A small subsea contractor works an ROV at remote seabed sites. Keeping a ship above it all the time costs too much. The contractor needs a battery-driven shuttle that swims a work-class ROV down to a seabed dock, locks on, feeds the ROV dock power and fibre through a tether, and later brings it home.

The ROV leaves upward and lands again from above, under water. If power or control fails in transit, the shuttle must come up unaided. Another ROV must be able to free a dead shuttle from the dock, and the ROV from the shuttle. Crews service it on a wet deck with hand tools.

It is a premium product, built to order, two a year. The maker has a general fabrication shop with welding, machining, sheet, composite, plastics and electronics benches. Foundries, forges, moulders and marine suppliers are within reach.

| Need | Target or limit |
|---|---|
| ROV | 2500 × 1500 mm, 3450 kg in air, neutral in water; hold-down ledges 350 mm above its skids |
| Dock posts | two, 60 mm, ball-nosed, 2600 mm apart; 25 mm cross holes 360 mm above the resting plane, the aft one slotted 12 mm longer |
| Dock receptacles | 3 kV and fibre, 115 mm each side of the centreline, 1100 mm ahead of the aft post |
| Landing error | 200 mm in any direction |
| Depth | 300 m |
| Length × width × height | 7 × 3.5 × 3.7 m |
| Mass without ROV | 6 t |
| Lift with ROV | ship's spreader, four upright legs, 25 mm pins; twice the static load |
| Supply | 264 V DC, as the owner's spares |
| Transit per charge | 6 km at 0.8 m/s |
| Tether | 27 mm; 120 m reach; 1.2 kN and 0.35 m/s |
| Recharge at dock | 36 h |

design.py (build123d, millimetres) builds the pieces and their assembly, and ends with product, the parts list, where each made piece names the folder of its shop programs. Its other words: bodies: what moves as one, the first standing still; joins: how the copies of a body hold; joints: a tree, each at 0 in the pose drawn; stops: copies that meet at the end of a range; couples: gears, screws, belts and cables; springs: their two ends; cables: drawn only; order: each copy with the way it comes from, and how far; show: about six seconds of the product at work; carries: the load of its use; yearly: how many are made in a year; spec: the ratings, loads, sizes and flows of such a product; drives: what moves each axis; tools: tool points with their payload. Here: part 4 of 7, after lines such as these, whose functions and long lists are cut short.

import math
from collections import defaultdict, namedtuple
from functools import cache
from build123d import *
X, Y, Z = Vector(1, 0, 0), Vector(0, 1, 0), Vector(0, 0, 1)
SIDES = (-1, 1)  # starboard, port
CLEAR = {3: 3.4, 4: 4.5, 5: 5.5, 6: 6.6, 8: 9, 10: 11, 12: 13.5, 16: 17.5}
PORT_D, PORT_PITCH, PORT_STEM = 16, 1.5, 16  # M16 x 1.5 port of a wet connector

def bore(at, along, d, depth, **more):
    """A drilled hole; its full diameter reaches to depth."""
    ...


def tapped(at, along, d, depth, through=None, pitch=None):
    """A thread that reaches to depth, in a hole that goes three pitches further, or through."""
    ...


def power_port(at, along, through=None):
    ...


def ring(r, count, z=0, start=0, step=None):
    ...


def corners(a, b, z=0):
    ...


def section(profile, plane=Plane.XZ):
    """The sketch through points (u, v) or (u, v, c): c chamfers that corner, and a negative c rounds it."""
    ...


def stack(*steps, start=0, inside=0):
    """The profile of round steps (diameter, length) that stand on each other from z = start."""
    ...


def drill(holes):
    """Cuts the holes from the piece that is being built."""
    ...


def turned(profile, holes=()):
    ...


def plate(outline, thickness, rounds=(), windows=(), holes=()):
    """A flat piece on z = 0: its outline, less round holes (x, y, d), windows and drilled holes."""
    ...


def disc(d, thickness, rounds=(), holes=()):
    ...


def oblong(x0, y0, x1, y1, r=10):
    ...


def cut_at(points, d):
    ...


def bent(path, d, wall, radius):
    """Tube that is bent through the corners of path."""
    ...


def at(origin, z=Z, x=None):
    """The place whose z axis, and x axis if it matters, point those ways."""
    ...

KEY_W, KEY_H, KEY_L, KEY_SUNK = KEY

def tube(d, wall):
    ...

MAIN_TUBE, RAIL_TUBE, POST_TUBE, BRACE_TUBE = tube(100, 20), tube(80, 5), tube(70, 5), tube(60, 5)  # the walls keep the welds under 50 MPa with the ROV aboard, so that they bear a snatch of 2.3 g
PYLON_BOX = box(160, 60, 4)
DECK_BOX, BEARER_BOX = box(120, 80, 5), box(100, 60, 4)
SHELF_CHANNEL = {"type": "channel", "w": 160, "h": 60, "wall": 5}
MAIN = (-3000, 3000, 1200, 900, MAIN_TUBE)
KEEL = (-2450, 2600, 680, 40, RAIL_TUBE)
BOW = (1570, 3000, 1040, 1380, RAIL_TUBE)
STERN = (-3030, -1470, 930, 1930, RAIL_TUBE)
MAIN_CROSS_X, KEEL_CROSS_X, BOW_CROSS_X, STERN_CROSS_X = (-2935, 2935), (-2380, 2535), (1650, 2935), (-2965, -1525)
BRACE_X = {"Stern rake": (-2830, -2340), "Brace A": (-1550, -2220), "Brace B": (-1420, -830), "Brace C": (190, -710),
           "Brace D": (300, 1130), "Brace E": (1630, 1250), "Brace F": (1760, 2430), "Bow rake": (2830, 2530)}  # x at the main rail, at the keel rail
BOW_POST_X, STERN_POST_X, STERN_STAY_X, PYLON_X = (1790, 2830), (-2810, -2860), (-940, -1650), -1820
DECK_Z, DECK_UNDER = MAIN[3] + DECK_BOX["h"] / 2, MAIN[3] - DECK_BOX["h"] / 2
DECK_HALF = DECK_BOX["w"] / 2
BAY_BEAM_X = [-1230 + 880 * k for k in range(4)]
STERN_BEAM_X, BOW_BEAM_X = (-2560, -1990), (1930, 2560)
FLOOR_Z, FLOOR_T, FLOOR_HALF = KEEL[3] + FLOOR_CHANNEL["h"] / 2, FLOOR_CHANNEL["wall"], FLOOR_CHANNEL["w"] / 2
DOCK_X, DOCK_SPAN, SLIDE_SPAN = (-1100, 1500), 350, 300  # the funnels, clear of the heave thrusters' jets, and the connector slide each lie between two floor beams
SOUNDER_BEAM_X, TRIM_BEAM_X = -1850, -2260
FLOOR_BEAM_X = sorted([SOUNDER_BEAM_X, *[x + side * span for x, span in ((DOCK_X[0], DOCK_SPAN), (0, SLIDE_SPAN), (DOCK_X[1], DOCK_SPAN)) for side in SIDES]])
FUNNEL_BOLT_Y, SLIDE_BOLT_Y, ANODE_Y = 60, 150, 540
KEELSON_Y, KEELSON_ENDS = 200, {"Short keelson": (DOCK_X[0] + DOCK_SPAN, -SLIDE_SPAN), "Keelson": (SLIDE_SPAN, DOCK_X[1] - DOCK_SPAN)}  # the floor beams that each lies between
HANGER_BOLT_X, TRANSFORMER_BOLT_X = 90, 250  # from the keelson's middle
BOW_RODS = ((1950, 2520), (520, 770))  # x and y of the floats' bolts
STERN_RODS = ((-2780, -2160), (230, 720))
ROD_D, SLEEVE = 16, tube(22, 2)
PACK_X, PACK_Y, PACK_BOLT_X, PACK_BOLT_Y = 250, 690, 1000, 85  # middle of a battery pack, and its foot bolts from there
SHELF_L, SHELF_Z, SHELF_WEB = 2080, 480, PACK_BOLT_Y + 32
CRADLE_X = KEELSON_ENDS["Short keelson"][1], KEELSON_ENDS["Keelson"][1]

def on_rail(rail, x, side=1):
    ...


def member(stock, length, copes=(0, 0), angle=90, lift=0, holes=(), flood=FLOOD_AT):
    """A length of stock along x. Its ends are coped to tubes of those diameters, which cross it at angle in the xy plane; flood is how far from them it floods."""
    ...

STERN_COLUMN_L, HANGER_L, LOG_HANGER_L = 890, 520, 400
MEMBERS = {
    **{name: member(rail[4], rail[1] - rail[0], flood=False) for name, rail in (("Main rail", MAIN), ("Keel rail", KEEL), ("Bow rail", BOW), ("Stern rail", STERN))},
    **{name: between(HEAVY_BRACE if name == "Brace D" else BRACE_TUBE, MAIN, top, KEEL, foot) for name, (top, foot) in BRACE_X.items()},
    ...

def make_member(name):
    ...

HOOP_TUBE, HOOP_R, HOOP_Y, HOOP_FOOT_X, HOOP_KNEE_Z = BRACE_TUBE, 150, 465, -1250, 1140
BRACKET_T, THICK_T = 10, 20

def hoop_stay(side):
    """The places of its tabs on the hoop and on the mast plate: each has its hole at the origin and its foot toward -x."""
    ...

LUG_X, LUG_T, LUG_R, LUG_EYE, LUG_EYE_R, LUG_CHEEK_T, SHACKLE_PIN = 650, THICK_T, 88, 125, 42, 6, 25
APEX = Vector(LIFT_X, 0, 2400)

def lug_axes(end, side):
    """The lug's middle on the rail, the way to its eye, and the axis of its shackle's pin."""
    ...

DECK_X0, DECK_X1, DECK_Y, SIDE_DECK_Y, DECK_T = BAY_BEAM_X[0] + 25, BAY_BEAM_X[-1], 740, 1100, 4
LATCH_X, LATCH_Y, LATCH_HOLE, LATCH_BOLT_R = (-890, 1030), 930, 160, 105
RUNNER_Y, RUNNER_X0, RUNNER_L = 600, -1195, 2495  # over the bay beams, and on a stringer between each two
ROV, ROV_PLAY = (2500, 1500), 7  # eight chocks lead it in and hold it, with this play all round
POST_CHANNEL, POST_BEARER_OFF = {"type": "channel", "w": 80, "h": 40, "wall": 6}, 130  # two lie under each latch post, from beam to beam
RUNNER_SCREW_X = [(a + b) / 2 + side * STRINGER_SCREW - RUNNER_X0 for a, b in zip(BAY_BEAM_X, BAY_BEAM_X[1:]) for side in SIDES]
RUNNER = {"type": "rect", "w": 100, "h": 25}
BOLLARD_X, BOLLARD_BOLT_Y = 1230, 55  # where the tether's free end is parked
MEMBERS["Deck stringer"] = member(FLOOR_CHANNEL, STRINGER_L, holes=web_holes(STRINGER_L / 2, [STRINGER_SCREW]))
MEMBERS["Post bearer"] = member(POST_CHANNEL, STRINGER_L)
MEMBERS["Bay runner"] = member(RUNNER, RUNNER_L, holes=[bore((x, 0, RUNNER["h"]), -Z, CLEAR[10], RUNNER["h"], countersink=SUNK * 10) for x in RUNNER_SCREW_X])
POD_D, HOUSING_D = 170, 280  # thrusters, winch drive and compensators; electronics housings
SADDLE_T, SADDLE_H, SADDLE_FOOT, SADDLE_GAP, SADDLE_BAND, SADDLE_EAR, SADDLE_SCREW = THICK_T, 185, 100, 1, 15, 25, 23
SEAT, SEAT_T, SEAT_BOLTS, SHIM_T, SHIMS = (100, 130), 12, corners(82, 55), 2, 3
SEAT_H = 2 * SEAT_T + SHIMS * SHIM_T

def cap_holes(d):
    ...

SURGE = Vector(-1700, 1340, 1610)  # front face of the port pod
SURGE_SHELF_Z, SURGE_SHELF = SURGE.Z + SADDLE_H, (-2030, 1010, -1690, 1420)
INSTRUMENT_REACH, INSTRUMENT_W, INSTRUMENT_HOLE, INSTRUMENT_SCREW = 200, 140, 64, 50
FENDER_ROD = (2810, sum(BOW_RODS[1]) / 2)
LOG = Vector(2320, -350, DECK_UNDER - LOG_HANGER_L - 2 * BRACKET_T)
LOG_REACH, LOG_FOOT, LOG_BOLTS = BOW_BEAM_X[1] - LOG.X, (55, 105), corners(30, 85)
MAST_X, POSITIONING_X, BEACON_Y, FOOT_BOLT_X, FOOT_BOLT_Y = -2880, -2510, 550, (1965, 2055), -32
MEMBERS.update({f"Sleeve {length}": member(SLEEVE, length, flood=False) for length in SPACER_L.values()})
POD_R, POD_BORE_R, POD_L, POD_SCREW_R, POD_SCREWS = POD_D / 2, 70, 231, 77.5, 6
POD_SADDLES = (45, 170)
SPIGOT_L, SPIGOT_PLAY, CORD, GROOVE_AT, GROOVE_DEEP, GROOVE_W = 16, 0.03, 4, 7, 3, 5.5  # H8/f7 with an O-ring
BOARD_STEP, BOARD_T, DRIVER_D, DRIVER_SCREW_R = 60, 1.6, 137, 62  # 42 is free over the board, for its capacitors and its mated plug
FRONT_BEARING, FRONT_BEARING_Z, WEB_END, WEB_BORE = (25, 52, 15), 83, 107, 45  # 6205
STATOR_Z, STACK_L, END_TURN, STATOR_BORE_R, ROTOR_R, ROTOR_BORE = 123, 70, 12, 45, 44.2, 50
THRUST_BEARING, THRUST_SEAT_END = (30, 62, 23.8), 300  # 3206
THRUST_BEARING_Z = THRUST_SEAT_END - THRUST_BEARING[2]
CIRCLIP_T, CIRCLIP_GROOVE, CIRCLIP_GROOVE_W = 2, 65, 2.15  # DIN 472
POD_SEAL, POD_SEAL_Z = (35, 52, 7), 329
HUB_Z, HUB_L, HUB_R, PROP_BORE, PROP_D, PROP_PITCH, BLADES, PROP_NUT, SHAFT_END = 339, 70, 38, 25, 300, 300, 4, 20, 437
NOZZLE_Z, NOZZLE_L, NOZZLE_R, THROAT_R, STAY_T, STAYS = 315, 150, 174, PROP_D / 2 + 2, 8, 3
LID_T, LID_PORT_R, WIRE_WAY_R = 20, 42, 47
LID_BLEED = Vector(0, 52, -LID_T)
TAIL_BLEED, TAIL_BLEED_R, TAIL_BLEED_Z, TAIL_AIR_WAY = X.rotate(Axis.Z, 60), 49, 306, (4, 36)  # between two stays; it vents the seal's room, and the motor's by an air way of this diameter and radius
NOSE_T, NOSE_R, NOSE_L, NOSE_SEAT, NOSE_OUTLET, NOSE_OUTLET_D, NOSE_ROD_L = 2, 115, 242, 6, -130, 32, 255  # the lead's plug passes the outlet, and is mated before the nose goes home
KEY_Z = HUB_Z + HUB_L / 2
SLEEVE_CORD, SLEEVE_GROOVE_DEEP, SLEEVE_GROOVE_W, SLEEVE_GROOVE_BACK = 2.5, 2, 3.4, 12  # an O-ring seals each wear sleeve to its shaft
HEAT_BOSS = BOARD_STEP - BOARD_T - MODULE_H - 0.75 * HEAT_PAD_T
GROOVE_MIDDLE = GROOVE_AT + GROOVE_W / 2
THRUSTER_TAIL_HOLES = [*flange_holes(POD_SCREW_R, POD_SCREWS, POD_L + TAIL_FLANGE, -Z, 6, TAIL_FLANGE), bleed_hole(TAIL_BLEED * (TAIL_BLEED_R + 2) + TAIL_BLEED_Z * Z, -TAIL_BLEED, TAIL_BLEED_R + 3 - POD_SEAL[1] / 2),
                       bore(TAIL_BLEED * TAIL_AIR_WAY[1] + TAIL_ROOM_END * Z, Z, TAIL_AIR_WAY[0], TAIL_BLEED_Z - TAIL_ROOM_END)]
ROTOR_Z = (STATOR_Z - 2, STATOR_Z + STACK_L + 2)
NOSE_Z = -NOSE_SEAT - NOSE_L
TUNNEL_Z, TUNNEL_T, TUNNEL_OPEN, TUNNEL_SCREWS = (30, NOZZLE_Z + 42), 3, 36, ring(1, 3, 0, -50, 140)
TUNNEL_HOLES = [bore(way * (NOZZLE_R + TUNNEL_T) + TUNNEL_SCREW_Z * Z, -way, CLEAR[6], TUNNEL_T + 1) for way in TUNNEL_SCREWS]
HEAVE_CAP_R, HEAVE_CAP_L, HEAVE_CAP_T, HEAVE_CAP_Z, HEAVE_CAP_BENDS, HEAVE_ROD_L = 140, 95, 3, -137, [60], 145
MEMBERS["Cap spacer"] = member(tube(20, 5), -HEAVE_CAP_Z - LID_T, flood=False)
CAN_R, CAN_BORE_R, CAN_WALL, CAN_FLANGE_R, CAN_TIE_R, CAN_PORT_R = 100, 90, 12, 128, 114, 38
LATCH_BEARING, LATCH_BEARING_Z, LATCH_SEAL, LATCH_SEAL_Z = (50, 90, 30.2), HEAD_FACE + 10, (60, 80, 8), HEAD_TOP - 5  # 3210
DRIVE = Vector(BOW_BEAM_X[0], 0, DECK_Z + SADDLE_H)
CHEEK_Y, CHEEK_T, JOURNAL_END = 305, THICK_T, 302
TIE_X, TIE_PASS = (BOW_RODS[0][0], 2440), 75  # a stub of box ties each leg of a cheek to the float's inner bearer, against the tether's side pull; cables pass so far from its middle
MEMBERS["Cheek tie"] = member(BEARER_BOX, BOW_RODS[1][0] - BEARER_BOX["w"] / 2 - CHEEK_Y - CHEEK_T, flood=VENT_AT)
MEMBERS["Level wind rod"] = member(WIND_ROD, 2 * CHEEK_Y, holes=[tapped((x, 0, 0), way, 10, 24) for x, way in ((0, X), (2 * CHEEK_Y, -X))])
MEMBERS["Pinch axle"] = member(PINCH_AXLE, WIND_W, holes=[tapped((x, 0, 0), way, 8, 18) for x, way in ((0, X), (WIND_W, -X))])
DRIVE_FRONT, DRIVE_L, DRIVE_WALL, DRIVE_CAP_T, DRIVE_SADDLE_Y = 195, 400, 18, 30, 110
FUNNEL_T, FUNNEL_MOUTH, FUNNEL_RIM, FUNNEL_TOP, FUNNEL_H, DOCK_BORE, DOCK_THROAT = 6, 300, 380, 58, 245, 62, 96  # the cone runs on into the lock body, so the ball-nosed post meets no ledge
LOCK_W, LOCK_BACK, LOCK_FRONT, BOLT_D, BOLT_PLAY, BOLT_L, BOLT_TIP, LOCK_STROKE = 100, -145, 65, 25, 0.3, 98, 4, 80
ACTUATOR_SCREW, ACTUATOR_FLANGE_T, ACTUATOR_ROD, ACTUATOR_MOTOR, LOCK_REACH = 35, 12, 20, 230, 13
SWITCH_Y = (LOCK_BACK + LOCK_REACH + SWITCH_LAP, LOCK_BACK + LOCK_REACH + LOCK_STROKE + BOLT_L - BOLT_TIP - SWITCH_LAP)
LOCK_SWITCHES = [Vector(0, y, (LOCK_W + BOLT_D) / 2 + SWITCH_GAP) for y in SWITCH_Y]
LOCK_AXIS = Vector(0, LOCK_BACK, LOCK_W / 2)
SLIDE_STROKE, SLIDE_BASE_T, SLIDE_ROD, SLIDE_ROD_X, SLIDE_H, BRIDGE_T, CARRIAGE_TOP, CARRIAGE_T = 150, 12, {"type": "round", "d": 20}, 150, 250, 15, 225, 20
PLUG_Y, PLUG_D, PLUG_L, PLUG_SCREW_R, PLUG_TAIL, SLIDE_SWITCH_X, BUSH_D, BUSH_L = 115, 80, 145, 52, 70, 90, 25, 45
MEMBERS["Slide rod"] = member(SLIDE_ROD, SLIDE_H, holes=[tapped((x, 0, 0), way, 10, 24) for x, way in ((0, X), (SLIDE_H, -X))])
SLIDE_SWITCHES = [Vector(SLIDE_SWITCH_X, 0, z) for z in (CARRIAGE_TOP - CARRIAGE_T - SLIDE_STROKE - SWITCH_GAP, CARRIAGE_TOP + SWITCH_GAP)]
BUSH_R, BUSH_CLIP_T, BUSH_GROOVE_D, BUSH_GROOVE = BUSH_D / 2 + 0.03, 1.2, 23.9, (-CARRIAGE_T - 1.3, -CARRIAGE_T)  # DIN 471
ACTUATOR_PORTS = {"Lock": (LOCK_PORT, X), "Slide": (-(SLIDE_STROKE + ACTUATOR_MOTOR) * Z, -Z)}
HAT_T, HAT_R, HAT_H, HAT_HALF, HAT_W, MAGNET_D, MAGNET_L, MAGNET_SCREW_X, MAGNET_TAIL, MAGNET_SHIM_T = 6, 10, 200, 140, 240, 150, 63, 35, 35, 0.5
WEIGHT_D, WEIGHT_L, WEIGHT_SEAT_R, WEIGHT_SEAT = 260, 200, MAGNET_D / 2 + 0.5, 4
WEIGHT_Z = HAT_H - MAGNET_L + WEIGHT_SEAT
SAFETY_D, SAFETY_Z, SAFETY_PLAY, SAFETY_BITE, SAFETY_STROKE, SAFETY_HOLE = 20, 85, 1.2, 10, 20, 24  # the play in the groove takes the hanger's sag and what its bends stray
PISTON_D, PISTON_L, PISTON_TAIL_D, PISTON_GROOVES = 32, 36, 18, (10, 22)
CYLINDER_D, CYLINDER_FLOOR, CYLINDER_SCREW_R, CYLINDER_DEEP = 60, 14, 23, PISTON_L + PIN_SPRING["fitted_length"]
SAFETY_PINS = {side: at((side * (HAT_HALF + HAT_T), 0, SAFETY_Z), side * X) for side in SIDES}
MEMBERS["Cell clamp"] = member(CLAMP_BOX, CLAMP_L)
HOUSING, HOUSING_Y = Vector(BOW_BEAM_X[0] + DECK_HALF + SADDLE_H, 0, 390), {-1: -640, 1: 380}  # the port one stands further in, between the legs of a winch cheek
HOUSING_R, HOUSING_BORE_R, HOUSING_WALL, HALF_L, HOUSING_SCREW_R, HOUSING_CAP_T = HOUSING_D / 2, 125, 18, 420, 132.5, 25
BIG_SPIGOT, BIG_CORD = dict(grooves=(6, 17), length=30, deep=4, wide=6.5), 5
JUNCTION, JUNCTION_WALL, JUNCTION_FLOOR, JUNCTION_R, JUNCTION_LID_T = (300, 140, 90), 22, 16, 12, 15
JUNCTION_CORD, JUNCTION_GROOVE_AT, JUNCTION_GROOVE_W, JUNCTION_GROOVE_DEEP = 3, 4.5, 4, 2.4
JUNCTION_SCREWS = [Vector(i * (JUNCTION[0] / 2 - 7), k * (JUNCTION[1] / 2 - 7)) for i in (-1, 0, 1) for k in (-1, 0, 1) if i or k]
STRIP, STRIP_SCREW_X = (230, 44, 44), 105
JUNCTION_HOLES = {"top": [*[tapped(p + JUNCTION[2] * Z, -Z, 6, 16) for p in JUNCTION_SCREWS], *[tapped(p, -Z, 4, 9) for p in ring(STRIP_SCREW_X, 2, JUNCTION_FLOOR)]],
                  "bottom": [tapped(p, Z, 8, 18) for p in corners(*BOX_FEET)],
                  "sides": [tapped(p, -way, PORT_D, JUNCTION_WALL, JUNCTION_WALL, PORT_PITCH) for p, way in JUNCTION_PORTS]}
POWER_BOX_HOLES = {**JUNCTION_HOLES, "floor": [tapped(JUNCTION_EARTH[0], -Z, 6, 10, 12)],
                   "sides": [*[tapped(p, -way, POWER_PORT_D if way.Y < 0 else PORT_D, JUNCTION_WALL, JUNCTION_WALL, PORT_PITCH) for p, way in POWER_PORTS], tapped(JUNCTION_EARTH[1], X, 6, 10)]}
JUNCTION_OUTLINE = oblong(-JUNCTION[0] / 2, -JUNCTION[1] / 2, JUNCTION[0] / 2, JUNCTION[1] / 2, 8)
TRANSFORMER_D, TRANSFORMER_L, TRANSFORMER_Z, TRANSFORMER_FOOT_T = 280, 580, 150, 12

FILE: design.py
TRANSFORMER_PORTS = [Vector(TRANSFORMER_L / 2, y, TRANSFORMER_Z + 50) for y in (-70, 0, 70)]
TRANSFORMER_HOLES = [tapped(p, -X, PORT_D, PORT_STEM + 3, pitch=PORT_PITCH) if p.Y else power_port(p, -X) for p in TRANSFORMER_PORTS]
COMPENSATOR_L, HOSE_TAIL, HOSE_D = 360, 25, 12


def junction_room(grow=0, z=0):
    a, b = [size / 2 - JUNCTION_WALL + grow for size in JUNCTION[:2]]
    return section(oblong(-a, -b, a, b, JUNCTION_R + grow), Plane.XY.offset(z))


def junction_case(hole_sets):
    inner, outer = [junction_room(JUNCTION_GROOVE_AT + side * JUNCTION_GROOVE_W / 2, JUNCTION[2] - JUNCTION_GROOVE_DEEP) for side in SIDES]
    with BuildPart() as case:
        extrude(section(JUNCTION_OUTLINE, Plane.XY), amount=JUNCTION[2])
        extrude(junction_room(z=JUNCTION_FLOOR), amount=JUNCTION[2], mode=Mode.SUBTRACT)
        extrude(outer - inner, amount=JUNCTION_GROOVE_DEEP, dir=Z, mode=Mode.SUBTRACT)
        drill([h for holes in hole_sets.values() for h in holes])
    return case.part


def make_junction_box():
    return junction_case(JUNCTION_HOLES)


def make_power_box():
    return junction_case(POWER_BOX_HOLES)


def make_junction_o_ring():
    """As it lies in its groove."""
    middle = junction_room(JUNCTION_GROOVE_AT).wire()
    with BuildPart() as seal:
        with BuildSketch(Plane(middle @ 0, z_dir=middle % 0)):
            Circle(JUNCTION_CORD / 2)
        sweep(path=middle)
    return seal.part


def make_junction_lid():
    return plate(JUNCTION_OUTLINE, JUNCTION_LID_T, cut_at(JUNCTION_SCREWS, CLEAR[6]))


def terminals(ways, pitch, width):
    with BuildPart() as strip:
        Box(STRIP[0], STRIP[1] - 10, 5, align=(Align.CENTER, Align.CENTER, Align.MIN))
        with GridLocations(pitch, 0, ways, 1):
            Box(width, *STRIP[1:], align=(Align.CENTER, Align.CENTER, Align.MIN))
        drill([bore(p, -Z, CLEAR[4], 5) for p in ring(STRIP_SCREW_X, 2, 5)])
    return strip.part


def make_terminal_strip():
    return terminals(13, 15, 14)


def make_power_terminals():
    """Three phases, the earth, and a holder for the fibres' splices."""
    return terminals(5, 40, 34)


def make_transformer():
    with BuildPart() as case:
        with BuildSketch(Plane.YZ):
            with Locations((0, TRANSFORMER_Z)):
                Circle(TRANSFORMER_D / 2)
        extrude(amount=TRANSFORMER_L / 2, both=True)
        fillet(case.edges().filter_by(GeomType.CIRCLE), 12)
        with GridLocations(2 * TRANSFORMER_BOLT_X, 0, 2, 1):
            Box(50, 2 * KEELSON_Y + 50, TRANSFORMER_FOOT_T, align=(Align.CENTER, Align.CENTER, Align.MIN))
            Box(16, 200, 70, align=(Align.CENTER, Align.CENTER, Align.MIN))
        drill([*TRANSFORMER_HOLES, *[bore(p, Z, CLEAR[10], TRANSFORMER_FOOT_T) for p in corners(TRANSFORMER_BOLT_X, KEELSON_Y)]])
    return case.part


def make_compensator():
    """Its two self-sealing hose couplings stand on its +z end."""
    with BuildPart() as compensator:
        revolve(section([(0, -COMPENSATOR_L / 2), (POD_R, -COMPENSATOR_L / 2, -25), (POD_R, COMPENSATOR_L / 2, -8), (0, COMPENSATOR_L / 2)]), Axis.Z)
        with BuildSketch(Plane.XY.offset(COMPENSATOR_L / 2)):
            with PolarLocations(LID_PORT_R, 2):
                Circle(HOSE_D / 2)
        extrude(amount=HOSE_TAIL)
    return compensator.part


# ---------------------------------------------------------------- instruments, masts and rigging

INSTRUMENT_HOLES = [tapped((0, side * INSTRUMENT_SCREW, 0), Z, 8, 13) for side in SIDES]
TAIL_L = 50
ISOLATOR_TAILS = ring(16, 2, -TAIL_L)
# each stands on z = 0; its outline runs from the axis at the bottom to the axis at the top
INSTRUMENTS = {
    "Doppler log": [(0, -TAIL_L), (14, -TAIL_L), (14, 0), (105, 0, 4), (105, 270), (115, 270, 3), (115, 320), (70, 355), (0, 355)],
    "Altimeter": [(0, -8), (28, -8), (28, 0), (62, 0), (62, 22, 2), (30, 22), (30, 300, 4), (14, 300), (14, 340), (0, 340)],
    "Docking sonar": [(0, -8), (30, -8), (30, 0), (140, 0), (140, 25), (45, 140), (14, 140), (14, 180), (0, 180)],
    "Docking camera": [(0, -8), (28, -8), (28, 0), (62, 0), (62, 22, 2), (40, 22), (40, 170, 4), (14, 170), (14, 210), (0, 210)],
    "Lamp": [(0, -8), (30, -8), (30, 0), (62, 0), (62, 60, -30), (30, 110), (14, 110), (14, 150), (0, 150)],
    "Deck plug": [(0, -TAIL_L), (14, -TAIL_L), (14, 0), (64, 0), (64, 25, 2), (45, 25), (45, 90), (70, 90, 4), (70, 180, -20), (0, 180)],
    "Bay camera": [(0, -TAIL_L), (14, -TAIL_L), (14, 0), (88, 0, 3), (88, 195, -25), (0, 195)],
    "Modem transducer": [(0, -TAIL_L), (14, -TAIL_L), (14, 0), (72, 0), (72, 150, 8), (42, 150), (42, 175), (56, 185), (56, 305, -40), (0, 305)],
    "Positioning head": [(0, -TAIL_L), (14, -TAIL_L), (14, 0), (70, 0), (70, 80), (115, 95), (115, 255, -15), (0, 255)],
}
TERMINATION_H = 400
TERMINATION_HOLES = [tapped((0, side * BOLLARD_BOLT_Y, 0), Z, 10, 22) for side in SIDES]
MAST_PLATE, MAST_PLATE_T = (-2990, -290, -2080, 290), 8
BAR_X, BAR_Z, BAR_TUBE, FOOT_X, GRAB_X, GRAB_RISE, GRAB_TUBE, GRAB_R = 2290, 2765, tube(60, 3), 1860, 1900, 75, tube(22, 3), 50
SOCKET, SOCKET_Z, SOCKET_TOP, SOCKET_MITRE, SOCKET_SCREW = tube(140, 6), 2682, 2830, 30, 25  # a socket's foot is cut to the slope of the float; its set screw lies so far under its top
BEACON_R, BEACON_SHANK, BEACON_HEAD_R, STROBE_H, RADIO_H, CAMERA_Z = 63.5, 95, 78, 70, 40, 2715
SOCKET_COPE = SOCKET["d"] + 0.15  # the bars that are welded to it have this play
SOCKET_L, SOCKET_TOE = SOCKET_TOP - SOCKET_Z, SOCKET["d"] / 2 * math.tan(math.radians(SOCKET_MITRE))
SOCKET_HOLES = [tapped((SOCKET["d"] / 2, 0, SOCKET_L - SOCKET_SCREW), -X, 6, SOCKET["wall"] + 1, SOCKET["wall"] + 1)]
MEMBERS.update({"Mast": member(tube(160, 5), 240, flood=False), "Camera socket": member(SOCKET, 85, flood=False), "Beacon bar": member(BAR_TUBE, BEACON_Y, (SOCKET_COPE,) * 2)})
GRAB_PATH = [Vector(GRAB_X, 0, 0), Vector(GRAB_X, 0, GRAB_RISE), Vector(BAR_X - SOCKET["d"] / 2, 0, GRAB_RISE)]
# this short sling lifts the empty shuttle; with the ROV aboard, the ship's spreader frame hangs on the same lugs by four upright legs, which pass 380 outside the ROV
LINK, SUB_LINK = (230, 340, 36), (120, 190, 26)  # width, height, bar
LINK_CENTRE, LINK_PLAY, ROPE_D, EYE_R, EYE_WIRE = APEX + 165 * Z, 1, 34, 42, 20
SHACKLE_GAP, SHACKLE_BAR, SHACKLE_L = 33, 24, 80


def make_instrument(name):
    return turned(INSTRUMENTS[name], INSTRUMENT_HOLES)


def make_battery_isolator():
    with BuildPart() as isolator:
        revolve(section(stack((128, 25), (90, 70), (56, 60))), Axis.Z)
        with BuildSketch():
            with Locations(*[(p.X, p.Y) for p in ISOLATOR_TAILS]):
                Circle(12)
        extrude(amount=-TAIL_L)
        with Locations((0, 0, 135)):
            Cylinder(10, 130, rotation=(90, 0, 0))
        drill(INSTRUMENT_HOLES)
    return isolator.part


def make_tether_termination():
    return turned([(0, 0), (72, 0), (72, 32, 2), (48, 32), (48, 190, 4), (34, 190), (18, TERMINATION_H), (0, TERMINATION_H)], TERMINATION_HOLES)


def make_mast():
    return make_member("Mast")


def make_mast_plate():
    rods = [(x, side * STERN_RODS[1][0], CLEAR[ROD_D]) for x in STERN_RODS[0] for side in SIDES]
    return plate(oblong(*MAST_PLATE, 50), MAST_PLATE_T, [(MAST_X, 0, 136), (POSITIONING_X, 0, INSTRUMENT_HOLE), *[(POSITIONING_X + side * INSTRUMENT_SCREW, 0, CLEAR[8]) for side in SIDES], *rods])


def make_mast_cap():
    return disc(180, BRACKET_T, [(0, 0, INSTRUMENT_HOLE), *[(0, side * INSTRUMENT_SCREW, CLEAR[8]) for side in SIDES]])


def make_beacon_foot():
    return plate([(FOOT_X, -55, -30), (BAR_X - 30, -55), (BAR_X - 30, 55), (FOOT_X, 55, -30)], MAST_PLATE_T, [*[(x, FOOT_BOLT_Y, CLEAR[ROD_D]) for x in FOOT_BOLT_X], (BAR_X, 0, SOCKET["d"])])


def make_beacon_socket():
    with BuildPart() as socket:
        with BuildSketch(Plane.XY.offset(SOCKET_L)):
            Circle(SOCKET["d"] / 2)
            Circle(SOCKET["d"] / 2 - SOCKET["wall"], mode=Mode.SUBTRACT)
        extrude(amount=-SOCKET_L - 2 * SOCKET_TOE)
        split(bisect_by=Plane.XY.rotated((0, SOCKET_MITRE, 0)))
        drill(SOCKET_HOLES)
    return socket.part


def make_camera_socket():
    return make_member("Camera socket")


def make_beacon_bar():
    return make_member("Beacon bar")


def make_grab_rail():
    return bent(GRAB_PATH, GRAB_TUBE["d"], GRAB_TUBE["wall"], GRAB_R)


def beacon_body(height, crown):
    """Its head rests on the socket's rim, at z = 0."""
    return turned([(0, -BEACON_SHANK), (BEACON_R, -BEACON_SHANK, 2), (BEACON_R, 0), (BEACON_HEAD_R, 0, 3), (BEACON_HEAD_R, height, -crown), (0, height)])


def make_strobe():
    return beacon_body(STROBE_H, 60)


def make_radio_beacon():
    return beacon_body(RADIO_H, 25)


def make_anode():
    return turned([(CLEAR[10] / 2, 0), (48, 0), (42, 40, -5), (16, 40), (16, 10), (CLEAR[10] / 2, 10)])


def make_shackle():
    """Its pin lies along x, and its bow rises along z."""
    half = (SHACKLE_GAP + SHACKLE_BAR) / 2
    with BuildPart() as shackle:
        with BuildLine() as bow:
            Line((-half, 0, 0), (-half, 0, SHACKLE_L))
            ThreePointArc((-half, 0, SHACKLE_L), (0, 0, SHACKLE_L + half), (half, 0, SHACKLE_L))
            Line((half, 0, SHACKLE_L), (half, 0, 0))
        with BuildSketch(Plane((-half, 0, 0))):
            Circle(SHACKLE_BAR / 2 - 1)
        sweep(path=bow.line)
        with GridLocations(2 * half, 0, 2, 1):
            Cylinder(SHACKLE_PIN, SHACKLE_BAR, rotation=(0, 90, 0))
        drill([bore((-half - SHACKLE_BAR / 2, 0, 0), X, SHACKLE_PIN, SHACKLE_BAR), bore((half + SHACKLE_BAR / 2, 0, 0), -X, SHACKLE_PIN + 1, SHACKLE_BAR)])
    return shackle.part


def make_shackle_pin():
    return turned(stack((SHACKLE_PIN, SHACKLE_GAP + 2 * SHACKLE_BAR), (38, 18), start=-SHACKLE_GAP - 2 * SHACKLE_BAR))


def oval(w, h, bar):
    """A link that hangs along -z in the xz plane; the origin is the centre of its lower bow."""
    with BuildPart() as link:
        with BuildSketch(Plane.XZ, mode=Mode.PRIVATE) as middle:
            with Locations((0, (h - w) / 2)):
                SlotOverall(h - bar, w - bar, rotation=90)
        with BuildSketch(Plane(((w - bar) / 2, 0, 0))):
            Circle(bar / 2)
        sweep(path=middle.sketch.wire())
    return link.part


def make_master_link():
    return oval(*LINK)


def make_sub_link():
    return oval(*SUB_LINK)


def shackle_axes(end, side):
    """The middle of its pin, the way that it is pulled, and the pin's axis."""
    middle, up, pin = lug_axes(end, side)
    eye = middle + up * LUG_EYE
    return eye, pin.cross(APEX - eye).cross(pin).normalized(), pin


def sling_points(end, side):
    """Centres of the sub-link's lower bow and of the shackle's bow."""
    eye, pull, _ = shackle_axes(end, side)
    low = eye + pull * SHACKLE_L
    drop = (LINK[0] / 2 - LINK[2]) + (SUB_LINK[1] - SUB_LINK[0] / 2 - SUB_LINK[2]) - LINK_PLAY
    return LINK_CENTRE + (Vector(low.X, 0, low.Z) - LINK_CENTRE).normalized() * drop, low


def make_sling_leg():
    """It rises along z from the centre of the shackle's bow; its two eyes are crossed."""
    high, low = sling_points(1, 1)
    eyes = (SHACKLE_GAP / 2 - EYE_WIRE / 2 - LINK_PLAY + EYE_R, (high - low).length - SUB_LINK[0] / 2 + SUB_LINK[2] + EYE_WIRE / 2 + LINK_PLAY - EYE_R)
    with BuildPart() as leg:
        ferrule = (ROPE_D + 16, 90)
        revolve(section(stack(ferrule, (ROPE_D, eyes[1] - eyes[0] - 2 * EYE_R - 2 * ferrule[1] + 8), ferrule, start=eyes[0] + EYE_R - 4)), Axis.Z)
        for z, turn in zip(eyes, ((0, 90, 0), (90, 0, 0))):
            with Locations((0, 0, z)):
                Torus(EYE_R, EYE_WIRE / 2, rotation=turn)
    return leg.part


# ---------------------------------------------------------------- seals and bearings

O_RINGS = {"Pod O ring": (2 * (POD_BORE_R - GROOVE_DEEP), CORD), "Latch O ring": (2 * (CAN_BORE_R - GROOVE_DEEP), CORD), "Housing O ring": (2 * (HOUSING_BORE_R - BIG_SPIGOT["deep"]), BIG_CORD),
           "Shaft O ring": (THRUST_BEARING[0] - 2 * SLEEVE_GROOVE_DEEP, SLEEVE_CORD), "Spindle O ring": (LATCH_BEARING[0] - 2 * SLEEVE_GROOVE_DEEP, SLEEVE_CORD),
           "Piston O ring": (PISTON_D - 2 * SLEEVE_GROOVE_DEEP, SLEEVE_CORD)}  # each is squeezed by a fifth or a quarter


def copies(name, piece):
    return [place * piece for place in PLACES[name]]


# ---------------------------------------------------------------- where each copy goes, and in which order

PLACES, BODIES, JOINS, JOINTS, DRIVES, STOPS = defaultdict(list), defaultdict(list, frame=[]), [], [], [], []


def listed(things):
    return list(things) if isinstance(things, list) else [things]


class Unit:
    """The vehicle, or something that is built aside for it: places copies in its own frame and keeps its steps."""

    def __init__(self, name, place=Location()):
        self.name, self.place, self.steps = name, place, []

    def point(self, p):
        return (self.place * Pos(p)).position

    def way(self, v):
        return self.point(v) - self.place.position

    def copy(self, piece, place=Location(), body=None, **joins):
        PLACES[piece].append(self.place * (place if isinstance(place, Location) else Pos(place)))
        name = f"{piece}-{len(PLACES[piece])}"
        if body:
            BODIES[body].append(name)
        JOINS.extend([name, other, kind] for kind, others in joins.items() for other in listed(others))
        return name

    def step(self, names, *moves):
        """moves lead from the place outward; a word in their stead says how it is formed in place."""
        how = {"in_place": moves[0]} if isinstance(moves[0], str) else {"path": [self.way(m) for m in moves]} if len(moves) > 1 else {"from": self.way(moves[0]).normalized(), "travel": round(moves[0].length, 1)}
        self.steps.append({"put": listed(names), **how})
        return names

    def put(self, piece, places, *moves, **more):
        return self.step([self.copy(piece, p, **more) for p in places] if isinstance(places, list) else self.copy(piece, places, **more), *moves)

    def fasten(self, piece, points, way, body=None, travel=None, then=(), singly=False):
        """Screws, nuts or fittings that all come in against way; then is the rest of their way out."""
        length = piece.rpartition("x")[2]
        for batch in [[p] for p in points] if singly else [points]:
            self.put(piece, [at(p, way) for p in batch], way * (travel or (int(length) if length.isdigit() else 25) + 5), *then, body=body)

    def bolt(self, d, length, points, way, grip, kind="Bolt", **more):
        self.fasten(f"{kind} M{d}x{length}", points, way, **more)
        self.fasten(f"Nut M{d}", [p - way * grip for p in points], -way, travel=110 if kind == "Sunk screw" else 30)

    def fit(self, unit, *moves):
        self.steps.append({"group": unit.name, "steps": unit.steps})
        self.step(f"@{unit.name}", *moves)

    def joint(self, name, kind, origin, axis, on="frame", **more):
        JOINTS.append({"name": name, "type": kind, "on": on, "moves": name, "at": self.point(origin), "axis": self.way(axis), **more})


def laid(a, b, crossing=X):
    """The place of a member from a to b whose copes run along crossing."""
    return at(a, (b - a).cross(crossing).normalized(), (b - a).normalized())


def upright(x, y, z):
    return at((x, y, z), X, Z)


def hand(side):
    return "port" if side > 0 else "starboard"


ship = Unit("vehicle")
AFT, UNDER, OVER, PAST_BOW_BEAM = -5500 * X, -1500 * Z, 2500 * Z, (110 * Z, 1200 * X)


def side_truss(side):
    truss, rails = Unit(f"{hand(side)} truss"), {}
    main = rails[MAIN[:4]] = truss.put("Main rail", on_rail(MAIN, MAIN[0], side), 100 * Z)
    for end in SIDES:
        middle, up, pin = lug_axes(end, side)
        lug = truss.put("Lifting lug" if end != side else "Left lifting lug", at(middle - pin * LUG_T / 2, pin, up), end * MAIN[1] * X, weld=main)
        for k in SIDES:
            truss.put("Lug cheek", at(middle + up * LUG_EYE + k * LUG_T / 2 * pin, k * pin), k * 30 * pin, weld=lug)
    posts = [("Bow post", x, x) for x in BOW_POST_X]
    for name, rail, struts in (("Keel rail", KEEL, [(n, *x) for n, x in BRACE_X.items()]), ("Bow rail", BOW, posts), ("Stern rail", STERN, [("Stern post", *STERN_POST_X), ("Stern stay", *STERN_STAY_X), ("Pylon", PYLON_X, PYLON_X)])):
        away = (on_rail(rail, 0, side) - on_rail(MAIN, 0, side)).normalized() * 200
        welded = [truss.put(n, laid(on_rail(MAIN, a, side), on_rail(rail, b, side)), away, weld=main) for n, a, b in struts]
        rails[rail[:4]] = truss.put(name, on_rail(rail, rail[0], side), away, weld=welded)
    return truss, rails, welded[-1]


(near, near_rails, near_pylon), (far, far_rails, far_pylon) = [side_truss(side) for side in SIDES]
ship.steps += near.steps
BEAM, INNER_BEARER = {}, {}


def span(unit, name, rail, x, place=None):
    BEAM[name, x] = unit.put(name, place or laid(on_rail(rail, x, -1), on_rail(rail, x)), 200 * Y if unit is ship else 200 * X, weld=[near_rails[rail[:4]], far_rails[rail[:4]]])
    return BEAM[name, x]


for name, rail, xs in (("Main cross tube", MAIN, MAIN_CROSS_X), ("Keel cross tube", KEEL, KEEL_CROSS_X), ("Deck beam", MAIN, [*STERN_BEAM_X, *BAY_BEAM_X, *BOW_BEAM_X])):
    for x in xs:
        span(ship, name, rail, x)
for x in [TRIM_BEAM_X, *FLOOR_BEAM_X]:
    span(ship, "Trim beam" if x == TRIM_BEAM_X else "Floor beam", KEEL, x, at((x, -KEEL[2], FLOOR_Z), -Z, Y))
for end, rail, xs, rods in (("Bow", BOW, BOW_CROSS_X, BOW_RODS), ("Stern", STERN, STERN_CROSS_X, STERN_RODS)):
    ladder = Unit(f"{end.lower()} platform")
    first = span(ladder, f"{end} cross tube", rail, xs[0])
    bearers = ladder.put(f"{end} bearer", [Vector(xs[0], side * y, rail[3]) for side in SIDES for y in rods[1]], 200 * X, weld=first)
    second = span(ladder, f"{end} cross tube", rail, xs[1])
    JOINS += [[b, second, "weld"] for b in bearers]
    INNER_BEARER[end] = dict(zip(SIDES, bearers[::len(rods[1])]))
    ship.fit(ladder, 200 * Y)
ship.fit(far, 400 * Y)


def beam(x):
    return BEAM.get(("Deck beam", x)) or BEAM["Floor beam", x]


def saddle_place(centre, axis, up):
    return at(centre - axis * SADDLE_T / 2, axis, up.cross(axis))


def saddles(centres, axis, up, on, piece="Pod saddle", then=(), unit=ship):
    """Welds them on, and gives what clamps the unit once it lies in them."""
    places = [saddle_place(c, axis, up) for c in centres]
    for place, base in zip(places, on if isinstance(on, list) else [on] * len(places)):
        unit.put(piece, place, up * 60, *then, weld=base)
    return places, up, piece, [f"{piece}-{len(PLACES[piece]) - k}" for k in range(len(places))][::-1]

def strap(seat, held, *then):
    places, up, piece, names = seat
    cap, d = ("Housing strap", HOUSING_D) if piece == "Housing saddle" else ("Pod cap", POD_D)
    for place, saddle_name, body in zip(places, names, held if isinstance(held, list) else [held] * len(places)):
        further = then if d == POD_D or place.position.Z > DECK_UNDER else ()
        ship.put(cap, place, up * 100, *further, clamp=body)
        JOINS.append([saddle_name, body, "clamp"])
        ship.fasten("Screw M10x45", [(place * Pos(h["at"])).position for h in cap_holes(d)], up, travel=120, singly=True, then=further * (d > POD_D))


WEIGHT_X, TRANSFORMER_X = [sum(ends) / 2 for ends in KEELSON_ENDS.values()]
for name, ends in KEELSON_ENDS.items():
    ship.put(name, [at((ends[0] + FLOOR_HALF, side * KEELSON_Y, FLOOR_Z), -Z) for side in SIDES], -200 * Z, weld=[beam(x) for x in ends])
for side in SIDES:
    cradles = [ship.put("Battery cradle", at((x - side * THICK_T / 2, 0, 0), side * X, side * Y), 100 * Z, weld=beam(x)) for x in CRADLE_X]
    for k in SIDES:
        ship.put("Battery shelf", at((PACK_X - SHELF_L / 2, side * PACK_Y + k * SHELF_WEB, SHELF_Z - SHELF_CHANNEL["w"] / 2), -k * Y), 20 * Z, AFT, weld=cradles)

COLUMN_T = DECK_BOX["h"]
STERN_HEAVE = Vector(STERN_BEAM_X[1] + DECK_HALF + COLUMN_T + SADDLE_H, 0, 1750)
BOW_HEAVE = Vector(HOUSING.X, 0, 630)
SWAY_Y = -100
stern_column = ship.put("Stern column", upright(STERN_HEAVE.X - SADDLE_H - COLUMN_T / 2, 0, DECK_UNDER), 100 * X, weld=beam(STERN_BEAM_X[1]))
bow_hanger = ship.put("Hanger", upright(BOW_HEAVE.X - SADDLE_H - COLUMN_T / 2, 0, DECK_UNDER - HANGER_L), -100 * Z, weld=beam(BOW_BEAM_X[0]))
surge_shelves = {}
for side, pylon in zip(SIDES, (near_pylon, far_pylon)):
    gussets = [ship.put("Surge gusset", at((PYLON_X + k * (PYLON_BOX["w"] + BRACKET_T) / 2 - side * BRACKET_T / 2, 0, 0), side * X, side * Y), side * 400 * Y, weld=pylon) for k in SIDES]
    surge_shelves[side] = ship.put("Surge shelf", Vector(0, side * (SURGE_SHELF[1] + SURGE_SHELF[3]) / 2, SURGE_SHELF_Z), side * 500 * Y, weld=gussets)
# thrusters: the front face of the pod, downstream, the way that its lead leaves, away from the saddles' foot, what carries them, and the way out
THRUSTERS = {
    "bow sway": (Vector(BAY_BEAM_X[-1], SWAY_Y, DECK_UNDER - SADDLE_H), Y, X, -Z, beam(BAY_BEAM_X[-1]), [UNDER]),
    "stern sway": (Vector(STERN_BEAM_X[0], SWAY_Y, DECK_Z + SADDLE_H), Y, X, Z, beam(STERN_BEAM_X[0]), [100 * Z, -900 * X]),
    "bow heave": (BOW_HEAVE, -Z, Y, X, bow_hanger, [120 * X, UNDER]),
    "stern heave": (STERN_HEAVE, -Z, Y, X, stern_column, [90 * X, -40 * Z, 1100 * X, OVER]),
    **{f"{hand(side)} surge": (Vector(SURGE.X, side * SURGE.Y, SURGE.Z), -X, -side * Y, -Z, surge_shelves[side], [-120 * Z, side * 600 * Y]) for side in SIDES},
}
SEATS = {name: saddles([front + axis * z for z in POD_SADDLES], axis, up, on) for name, (front, axis, _, up, on, _) in THRUSTERS.items()}
ship.put("Drive seat", Vector(DRIVE.X, 0, DECK_Z), 60 * Z, weld=beam(DRIVE.X))
for k in range(SHIMS):
    ship.put("Drive shim", Vector(DRIVE.X, 0, DECK_Z + SEAT_T + k * SHIM_T), 60 * Z)
stool = Unit("drive stool")
SEATS["drive"] = saddles([DRIVE + side * DRIVE_SADDLE_Y * Y for side in SIDES], Y, Z, stool.put("Drive seat", Vector(DRIVE.X, 0, DECK_Z + SEAT_H - SEAT_T), 60 * Z), "Drive saddle", unit=stool)
ship.fit(stool, OVER)
ship.fasten("Bolt M12x50", [p + Vector(DRIVE.X, 0, DECK_Z + SEAT_H) for p in SEAT_BOLTS], Z)
for end, aside in zip(SIDES, (-150, 300)):
    ship.fasten("Nut M12", [p + Vector(DRIVE.X, 0, DECK_Z) for p in SEAT_BOLTS if end * p.X > 0], -Z, travel=150, then=[aside * X, UNDER])
COMPENSATORS = [*[(Vector(STERN_BEAM_X[1], side * 400, DECK_Z + SADDLE_H), side * Y, Z) for side in SIDES], (Vector(BOW_BEAM_X[0], -390, DECK_UNDER - SADDLE_H), Y, -Z)]
for k, (centre, axis, up) in enumerate(COMPENSATORS):
    SEATS[k] = saddles([centre], axis, up, beam(centre.X))
cheeks = []
for side in SIDES:
    hanger = ship.put("Hanger", upright(HOUSING.X - SADDLE_H - COLUMN_T / 2, HOUSING_Y[side], DECK_UNDER - HANGER_L), -100 * Z, weld=beam(BOW_BEAM_X[0]))
    SEATS[hand(side)] = saddles([Vector(HOUSING.X, HOUSING_Y[side], z) for z in (HOUSING.Z + 100, MAIN[3])], Z, X, [hanger, beam(BOW_BEAM_X[0])], "Housing saddle", PAST_BOW_BEAM)
    cheeks.append(ship.put("Winch cheek", at((0, side * (CHEEK_Y + CHEEK_T / 2) + CHEEK_T / 2, 0), -Y), OVER, weld=[beam(x) for x in BOW_BEAM_X]))
    ship.put("Cheek tie", [at((x, side * (CHEEK_Y + CHEEK_T), BOW[3]), Z, side * Y) for x in TIE_X], OVER, weld=[cheeks[-1], INNER_BEARER["Bow"][side]])
    ship.put("Fender shelf", Vector(FENDER_ROD[0], side * FENDER_ROD[1], DECK_Z), 20 * Z, 500 * X, weld=[beam(BOW_BEAM_X[1]), BEAM["Main cross tube", MAIN_CROSS_X[1]]])

log_hanger = ship.put("Log hanger", upright(BOW_BEAM_X[1], LOG.Y, DECK_UNDER - LOG_HANGER_L), -100 * Z, weld=beam(BOW_BEAM_X[1]))
ship.put("Log foot", LOG + Vector(LOG_REACH, 0, BRACKET_T), -60 * Z, weld=log_hanger)
KEEL_TOP, SOUNDER_X = KEEL[3] + POST_TUBE["d"] / 2, SOUNDER_BEAM_X - 165
# instruments on small shelves: the shelf's underside, the way that it reaches, what carries it, and the way out
SHELVED = {
    "Altimeter": (Vector(2670, 440, KEEL_TOP), -X, BEAM["Keel cross tube", KEEL_CROSS_X[1]], [20 * Z, 600 * X]),
    "Docking sonar": (Vector(SOUNDER_X, -390, FLOOR_Z), X, beam(SOUNDER_BEAM_X), [30 * Z, -1300 * X]),
    "Docking camera": (Vector(SOUNDER_X, 330, FLOOR_Z), X, beam(SOUNDER_BEAM_X), [30 * Z, -1300 * X]),
    "Lamp": (Vector(SOUNDER_X, 500, FLOOR_Z), X, beam(SOUNDER_BEAM_X), [30 * Z, -1300 * X]),
    "Deck plug": (Vector(2400, -950, DECK_Z), X, beam(BOW_BEAM_X[1]), [70 * Z, -600 * Y]),
    "Battery isolator": (Vector(BAY_BEAM_X[0] - INSTRUMENT_REACH, 900, DECK_Z), X, beam(BAY_BEAM_X[0]), [60 * Z, 600 * Y]),
}
for origin, reach, on, _ in SHELVED.values():
    ship.put("Instrument shelf", at(origin, Z, reach), 60 * Z, weld=on)
BOXES = {"stern": Vector(sum(STERN_BEAM_X) / 2, -760, DECK_Z), **{name: Vector(BAY_BEAM_X[-1] + 290, y, DECK_Z) for name, y in (("bow", 940), ("power", 620))}}
box_shelves = {name: ship.put("Box shelf", origin, 100 * Z, weld=[beam(x) for x in (STERN_BEAM_X if origin.X < 0 else (BAY_BEAM_X[-1], BOW_BEAM_X[0]))]) for name, origin in BOXES.items()}
side_decks = {}
for side in SIDES:
    bearers = [ship.put("Post bearer", at((a + DECK_HALF, side * LATCH_Y + k * POST_BEARER_OFF, MAIN[3]), k * Y), 100 * Z, weld=[beam(a), beam(b)]) for a, b in (BAY_BEAM_X[:2], BAY_BEAM_X[2:]) for k in SIDES]
    side_decks[side] = ship.put("Side deck", at((0, side * LATCH_Y, DECK_Z + (side < 0) * BRACKET_T), side * Z), 100 * Z, -side * 150 * Y, OVER, weld=[*map(beam, BAY_BEAM_X), *bearers])
stringers = [ship.put("Deck stringer", at((a + DECK_HALF, side * RUNNER_Y, DECK_Z), -Z), 200 * Z, weld=[beam(a), beam(b)]) for a, b in zip(BAY_BEAM_X, BAY_BEAM_X[1:]) for side in SIDES]
bay_deck = ship.put("Bay deck", DECK_Z * Z, OVER, weld=[*map(beam, BAY_BEAM_X), *stringers])
for side in SIDES:
    chocks = [(Vector(DECK_X0, side * RUNNER_Y, DECK_Z), -X, beam(BAY_BEAM_X[0])), (Vector(DECK_X0 + ROV[0] + 2 * ROV_PLAY, side * RUNNER_Y, DECK_Z + DECK_T), X, bay_deck),
              *[(Vector(x, side * (ROV[1] / 2 + ROV_PLAY), DECK_Z + BRACKET_T), side * Y, side_decks[side]) for x in BAY_BEAM_X[1:-1]]]
    for foot, out, on in chocks:
        ship.put("Bay chock", at(foot - out.cross(Z) * THICK_T / 2, out.cross(Z), out), 200 * Z, weld=on)
ship.put("Flare guard", Location(), 200 * Z, weld=cheeks)
hoop = ship.put("Guard hoop", Location(), OVER, weld=beam(BAY_BEAM_X[0]))
for side in SIDES:
    ship.put("Hoop cleat", at((STERN_CROSS_X[1], side * HOOP_Y + BRACKET_T / 2, STERN[3]), -Y), -side * 100 * Y, 100 * X, weld=[hoop, BEAM["Stern cross tube", STERN_CROSS_X[1]]])
    ship.put("Stay tab", hoop_stay(side)[0], hoop_stay(side)[0].x_axis.direction * 60, weld=hoop)


def flipped(z):
    return at((0, 0, z), -Z)


def flange_screws(unit, piece, holes, body=None):
    """A screw in each of these holes, its head at the hole's mouth."""
    return unit.fasten(piece, [Vector(h["at"]) for h in holes], -Vector(holes[0]["along"]), body)


def bearing(unit, name, place, move, body, shaft, seat=None):
    rings = [unit.copy(f"{name} inner ring", place, body, **({"press": shaft} if shaft else {})), unit.copy(f"{name} outer ring", place, **({"press": seat} if seat else {}))]
    return unit.step(rings, move)


def close_pod(unit, z, cools=False):
    """The lid with its O-ring, connector and oil bladder, on a barrel that starts at z. The oil goes in at the bladder's port."""
    lid = Unit(f"{unit.name} lid", unit.place * Pos(0, 0, z))
    cover = lid.put("Pod lid", Location(), -50 * Z)
    if cools:
        lid.put("Heat pad", HEAT_BOSS * Z, 10 * Z, glue=cover)
    lid.put("Pod O ring", GROOVE_MIDDLE * Z, 30 * Z)
    for piece, p in zip(("Wet connector", "Oil bladder"), ring(LID_PORT_R, 2, -LID_T)):
        lid.fasten(piece, [p], -Z)
    lid.fasten("Bleed plug", [LID_BLEED], -Z)
    unit.fit(lid, -40 * Z)
    unit.fasten("Screw M6x35", ring(POD_SCREW_R, POD_SCREWS, z - LID_T, 30), -Z)


def thruster(name, front, axis, lead):
    unit, prop = Unit(f"{name} thruster", at(front, axis, lead)), f"{name} propeller"
    tail, heave = Unit(f"{name} tail", unit.place), name.endswith("heave")
    cone = tail.put("Thruster tail", Location(), 100 * Z)
    stays = [tail.put("Nozzle stay", at(way.cross(Z) * -STAY_T / 2, way.cross(Z), way), way * 100, weld=cone) for way in ring(1, STAYS, 0, 0)]
    tail.put("Heave nozzle" if heave else "Nozzle", NOZZLE_Z * Z, 200 * Z, weld=stays)
    tail.put("Pod seal", flipped(POD_SEAL_Z), -130 * Z, press=cone)
    inner, _ = bearing(tail, "Thrust bearing", THRUST_BEARING_Z * Z, -100 * Z, prop, None)
    tail.put("Circlip", (THRUST_BEARING_Z - CIRCLIP_T) * Z, -80 * Z, snap=cone)
    shaft = tail.put("Thruster shaft", Location(), -240 * Z, body=prop, press=inner)
    rotor = tail.put("Thruster rotor", ROTOR_Z[0] * Z, -130 * Z, body=prop, glue=shaft)
    tail.put("Shaft O ring", (HUB_Z - SLEEVE_GROOVE_BACK) * Z, 160 * Z, body=prop)
    tail.put("Wear sleeve", THRUST_SEAT_END * Z, 180 * Z, body=prop)
    tail.put("Pod O ring", (POD_L - GROOVE_MIDDLE) * Z, -160 * Z)
    tail.fasten("Bleed plug", [TAIL_BLEED * TAIL_BLEED_R + TAIL_BLEED_Z * Z], TAIL_BLEED)
    barrel = unit.put("Thruster barrel", Location(), 100 * Z)
    stator = unit.put("Thruster stator", STATOR_Z * Z, 140 * Z, glue=barrel)
    unit.fit(tail, 170 * Z)
    flange_screws(unit, "Screw M6x30", THRUSTER_TAIL_HOLES[:POD_SCREWS])
    bearing(unit, "Front bearing", FRONT_BEARING_Z * Z, -100 * Z, prop, shaft)
    unit.put("Key", Vector(PROP_BORE / 2 - KEY_SUNK, 0, KEY_Z), 10 * X, 150 * Z, body=prop)
    unit.put("Propeller", HUB_Z * Z, 140 * Z, body=prop)
    unit.fasten("Nut M20", [(HUB_Z + HUB_L) * Z], Z, prop, 60)
    unit.put("Thruster board", flipped(BOARD_STEP), -70 * Z)
    unit.fasten("Screw M4x10", ring(DRIVER_SCREW_R, 3, BOARD_STEP - BOARD_T), -Z, travel=60)
    close_pod(unit, 0, cools=True)
    rod, crown = (HEAVE_ROD_L, HEAVE_CAP_Z - HEAVE_CAP_T) if heave else (NOSE_ROD_L, NOSE_Z - NOSE_T)
    unit.fasten(f"Rod M8x{rod}", [(crown - 9) * Z], -Z, travel=30)
    if heave:
        unit.put("Cap spacer", upright(0, 0, HEAVE_CAP_Z), -rod * Z)
        unit.put("Heave cap", HEAVE_CAP_Z * Z, -rod * Z)
    else:
        unit.put("Thruster nose", NOSE_Z * Z, -270 * Z)
        unit.fasten("Grommet", [Vector(NOSE_R, 0, NOSE_OUTLET)], X)
    unit.fasten("Dome nut", [crown * Z], -Z)
    unit.joint(prop, "hinge", HUB_Z * Z, Z)
    DRIVES.append({"joint": prop, "by": [stator, rotor], "rated": 30, "peak": 45, "speed": 6000})
    return unit, barrel


PODS, TUNNEL_WAYS = {}, {"bow heave": [UNDER], "stern heave": [(TUNNEL_Z[0] - NOZZLE_Z - NOZZLE_L - 3) * Z, 1200 * X, OVER]}


def fit_thruster(name):
    front, axis, lead, _, _, way_out = THRUSTERS[name]
    PODS[name], barrel = thruster(name, front, axis, lead)
    ship.fit(PODS[name], *way_out)
    strap(SEATS[name], barrel, *([100 * X, UNDER] if name == "bow heave" else []))
    if name in TUNNEL_WAYS:
        ship.put("Heave tunnel", PODS[name].place, *TUNNEL_WAYS[name])
        for hole, way in zip(TUNNEL_HOLES, TUNNEL_SCREWS):
            ship.fasten("Screw M6x12", [PODS[name].point(hole["at"])], PODS[name].way(way))


for k, (centre, axis, up) in enumerate(COMPENSATORS):
    strap(SEATS[k], ship.put("Compensator", at(centre, axis), *([100 * Z, -1300 * X] if up.Z > 0 else [-100 * Z, -235 * X, UNDER])))
fit_thruster("bow sway")
ACTUATORS = {}


def fit_actuator(unit, kind, name, place, stroke, force):
    """Both parts of a screw actuator with its connector, and the slide that it drives."""
    drive = ACTUATORS[name] = Unit(f"{name} actuator", unit.place * place)
    pair = drive.step([drive.copy(f"{kind} actuator"), drive.copy(f"{kind} ram", body=name)], -50 * Z)
    drive.fasten("Wet connector", [ACTUATOR_PORTS[kind][0]], ACTUATOR_PORTS[kind][1])
    drive.joint(name, "slide", 0 * Z, Z, range=[0, stroke])
    DRIVES.append({"joint": name, "by": pair, "rated": force, "peak": 1.5 * force, "speed": 10})
    STOPS.extend({"joint": name, "at": end, "between": pair} for end in (0, stroke))
    return drive


LOCKS = {}


def fit_lock(name, x, body):
    dock = LOCKS[name] = Unit(f"{name} funnel", Pos(x, 0, FLOOR_Z + FUNNEL_H))
    dock.put(body, Location(), 100 * Z, weld=dock.put("Dock funnel", flipped(-FUNNEL_T), 100 * Z))
    drive = fit_actuator(dock, "Lock", name, at(LOCK_AXIS, Y), LOCK_STROKE, 5000)
    drive.put("Lock bolt", LOCK_REACH * Z, 30 * Z, body=name)
    dock.fit(drive, -120 * Y)
    dock.fasten("Screw M8x25", [drive.point(p) - dock.place.position for p in corners(ACTUATOR_SCREW, ACTUATOR_SCREW, -ACTUATOR_FLANGE_T)], -Y)
    dock.fasten("Proximity switch", LOCK_SWITCHES, Z, travel=45)
    dock.fasten("Switch nut", [Vector(0, y, LOCK_W) for y in SWITCH_Y], Z, travel=45)
    ship.fit(dock, 20 * Z, AFT)
    ship.bolt(10, 25, [p + x * X for p in corners(DOCK_SPAN, FUNNEL_BOLT_Y, FLOOR_Z + FUNNEL_T)], Z, FUNNEL_T + FLOOR_T, travel=60, singly=True)


fit_lock("bow lock", DOCK_X[1], "Lock body")
TRANSFORMER = Vector(TRANSFORMER_X, 0, FLOOR_Z)
ship.put("Transformer", TRANSFORMER, 20 * Z, AFT)
ship.bolt(10, 35, [TRANSFORMER + p for p in corners(TRANSFORMER_BOLT_X, KEELSON_Y, TRANSFORMER_FOOT_T)], Z, TRANSFORMER_FOOT_T + FLOOR_T)
for piece, p in zip(("Hose fitting", "Power connector", "Wet connector"), TRANSFORMER_PORTS):
    ship.fasten(piece, [TRANSFORMER + p], X, then=[300 * Z, -1500 * Y] * (piece == "Power connector"))

slide, SLIDE = Unit("connector slide", Pos(0, 0, FLOOR_Z + SLIDE_BASE_T)), "connector slide"
slide.put("Slide base", -SLIDE_BASE_T * Z, 100 * Z)
slide.put("Slide rod", [upright(side * SLIDE_ROD_X, 0, 0) for side in SIDES], 100 * Z)
slide.fasten("Screw M10x30", ring(SLIDE_ROD_X, 2, -SLIDE_BASE_T), -Z)
slide.fasten("Proximity switch", SLIDE_SWITCHES[:1], -Z, travel=80)
slide.fasten("Switch nut", [SLIDE_SWITCH_X * X], Z, travel=60)
carriage = Unit("carriage", slide.place * Pos(0, 0, CARRIAGE_TOP))
plug_plate = carriage.put("Slide carriage", -CARRIAGE_T * Z, 50 * Z, body=SLIDE)
for p in ring(SLIDE_ROD_X, 2):
    carriage.put("Bush clip", p - (CARRIAGE_T + BUSH_CLIP_T) * Z, -30 * Z, body=SLIDE, snap=carriage.put("Slide bush", p, 60 * Z, body=SLIDE, press=plug_plate))
carriage.put("Wet mate plug", ring(PLUG_Y, 2, 0, 90), (PLUG_L + 10) * Z, body=SLIDE)
carriage.fasten("Screw M8x30", [p + c for c in ring(PLUG_Y, 2, 0, 90) for p in ring(PLUG_SCREW_R, 4, 12, 45)], Z, SLIDE)
slide.fit(carriage, 300 * Z)
slide.put("Slide bridge", SLIDE_H * Z, 100 * Z)
slide.fasten("Screw M10x35", ring(SLIDE_ROD_X, 2, SLIDE_H + BRIDGE_T), Z)
slide.fasten("Proximity switch", SLIDE_SWITCHES[1:], Z, travel=50)
slide.fasten("Switch nut", [Vector(SLIDE_SWITCH_X, 0, SLIDE_H + BRIDGE_T)], Z, travel=45)
slide.fit(fit_actuator(slide, "Slide", SLIDE, flipped(SLIDE_H + BRIDGE_T), SLIDE_STROKE, 3000), 60 * Z)
slide.fasten("Screw M8x25", corners(ACTUATOR_SCREW, ACTUATOR_SCREW, SLIDE_H + BRIDGE_T + ACTUATOR_FLANGE_T), Z)
slide.fasten("Screw M10x40", [(CARRIAGE_TOP - CARRIAGE_T) * Z], -Z, SLIDE)
ship.fit(slide, 45 * Z, AFT)
ship.bolt(10, 35, corners(SLIDE_SPAN, SLIDE_BOLT_Y, FLOOR_Z + SLIDE_BASE_T), Z, SLIDE_BASE_T + FLOOR_T, singly=True)

release = Unit("weight release", at((WEIGHT_X, 0, FLOOR_Z), Z, Y))
hat, SPRINGS, DRAWN = release.put("Weight hanger", Location(), 100 * Z), [], {}
for side, place in SAFETY_PINS.items():
    name = f"{hand(side)} safety pin"
    catch, piston = Unit(f"{name} cylinder", release.place * place), Unit(name, release.place * place)
    cylinder, spring = catch.put("Pin cylinder", Location(), 100 * Z), catch.put("Pin spring", PISTON_L * Z, -100 * Z)
    pin = piston.put("Safety pin", Location(), -100 * Z, body=name)
    seals = [piston.put("Piston O ring", (g + SLEEVE_GROOVE_W / 2) * Z, 70 * Z, body=name) for g in PISTON_GROOVES]
    catch.fit(piston, -90 * Z)
    catch.fasten("Bleed plug", [(CYLINDER_DEEP + CYLINDER_FLOOR) * Z], Z)
    release.fit(catch, side * 40 * X)
    release.fasten("Screw M6x20", [(place * Pos(p)).position for p in ring(CYLINDER_SCREW_R, 4, -HAT_T, 45)], -side * X)
    catch.joint(name, "slide", 0 * Z, Z, range=[0, SAFETY_STROKE], holds_by="load")
    STOPS += [{"joint": name, "at": 0, "between": [pin, hat]}, {"joint": name, "at": SAFETY_STROKE, "between": [pin, cylinder]}]
    SPRINGS.append({"copy": spring, "from": [name, catch.point(PISTON_L * Z)], "to": ["frame", catch.point(CYLINDER_DEEP * Z)]})
    DRAWN |= dict.fromkeys([pin, *seals], catch.way(SAFETY_STROKE * Z))
magnet = release.put("Release magnet", HAT_H * Z, -200 * Z)
release.fasten("Screw M8x20", ring(MAGNET_SCREW_X, 2, HAT_H + HAT_T), Z)
release.put("Magnet shim", (WEIGHT_Z - WEIGHT_SEAT) * Z, -20 * Z, glue=magnet)
ship.fit(release, 20 * Z, AFT)
ship.bolt(10, 25, [release.point(p) for p in corners(KEELSON_Y, HANGER_BOLT_X, HAT_T)], Z, HAT_T + FLOOR_T)
fit_lock("stern lock", DOCK_X[0], "Slotted lock body")
ANODES = [Vector(x, side * ANODE_Y, FLOOR_Z) for x in (FLOOR_BEAM_X[1], SLIDE_SPAN, FLOOR_BEAM_X[-1]) for side in SIDES]
ship.put("Anode", ANODES, 60 * Z)
ship.bolt(10, 30, [p + 10 * Z for p in ANODES], Z, 10 + FLOOR_T, "Screw", travel=80, singly=True)
for side in SIDES:
    origin = Vector(PACK_X, side * (PACK_Y - SHELF_WEB), SHELF_Z - SHELF_CHANNEL["w"] / 2)
    ship.put("Anode", at(origin, -side * Y), -side * 130 * Y, 300 * Z)
    ship.bolt(10, 30, [origin - side * 10 * Y], -side * Y, 10 + SHELF_CHANNEL["wall"], "Screw", travel=150, then=[300 * Z])

ship.put("Bay runner", [Vector(RUNNER_X0, side * RUNNER_Y, DECK_Z + DECK_T) for side in SIDES], OVER)
ship.bolt(10, 50, [Vector(RUNNER_X0 + x, side * RUNNER_Y, DECK_Z + DECK_T + RUNNER["h"]) for x in RUNNER_SCREW_X for side in SIDES], Z, RUNNER["h"] + DECK_T + FLOOR_T, "Sunk screw")
LATCHES = {}
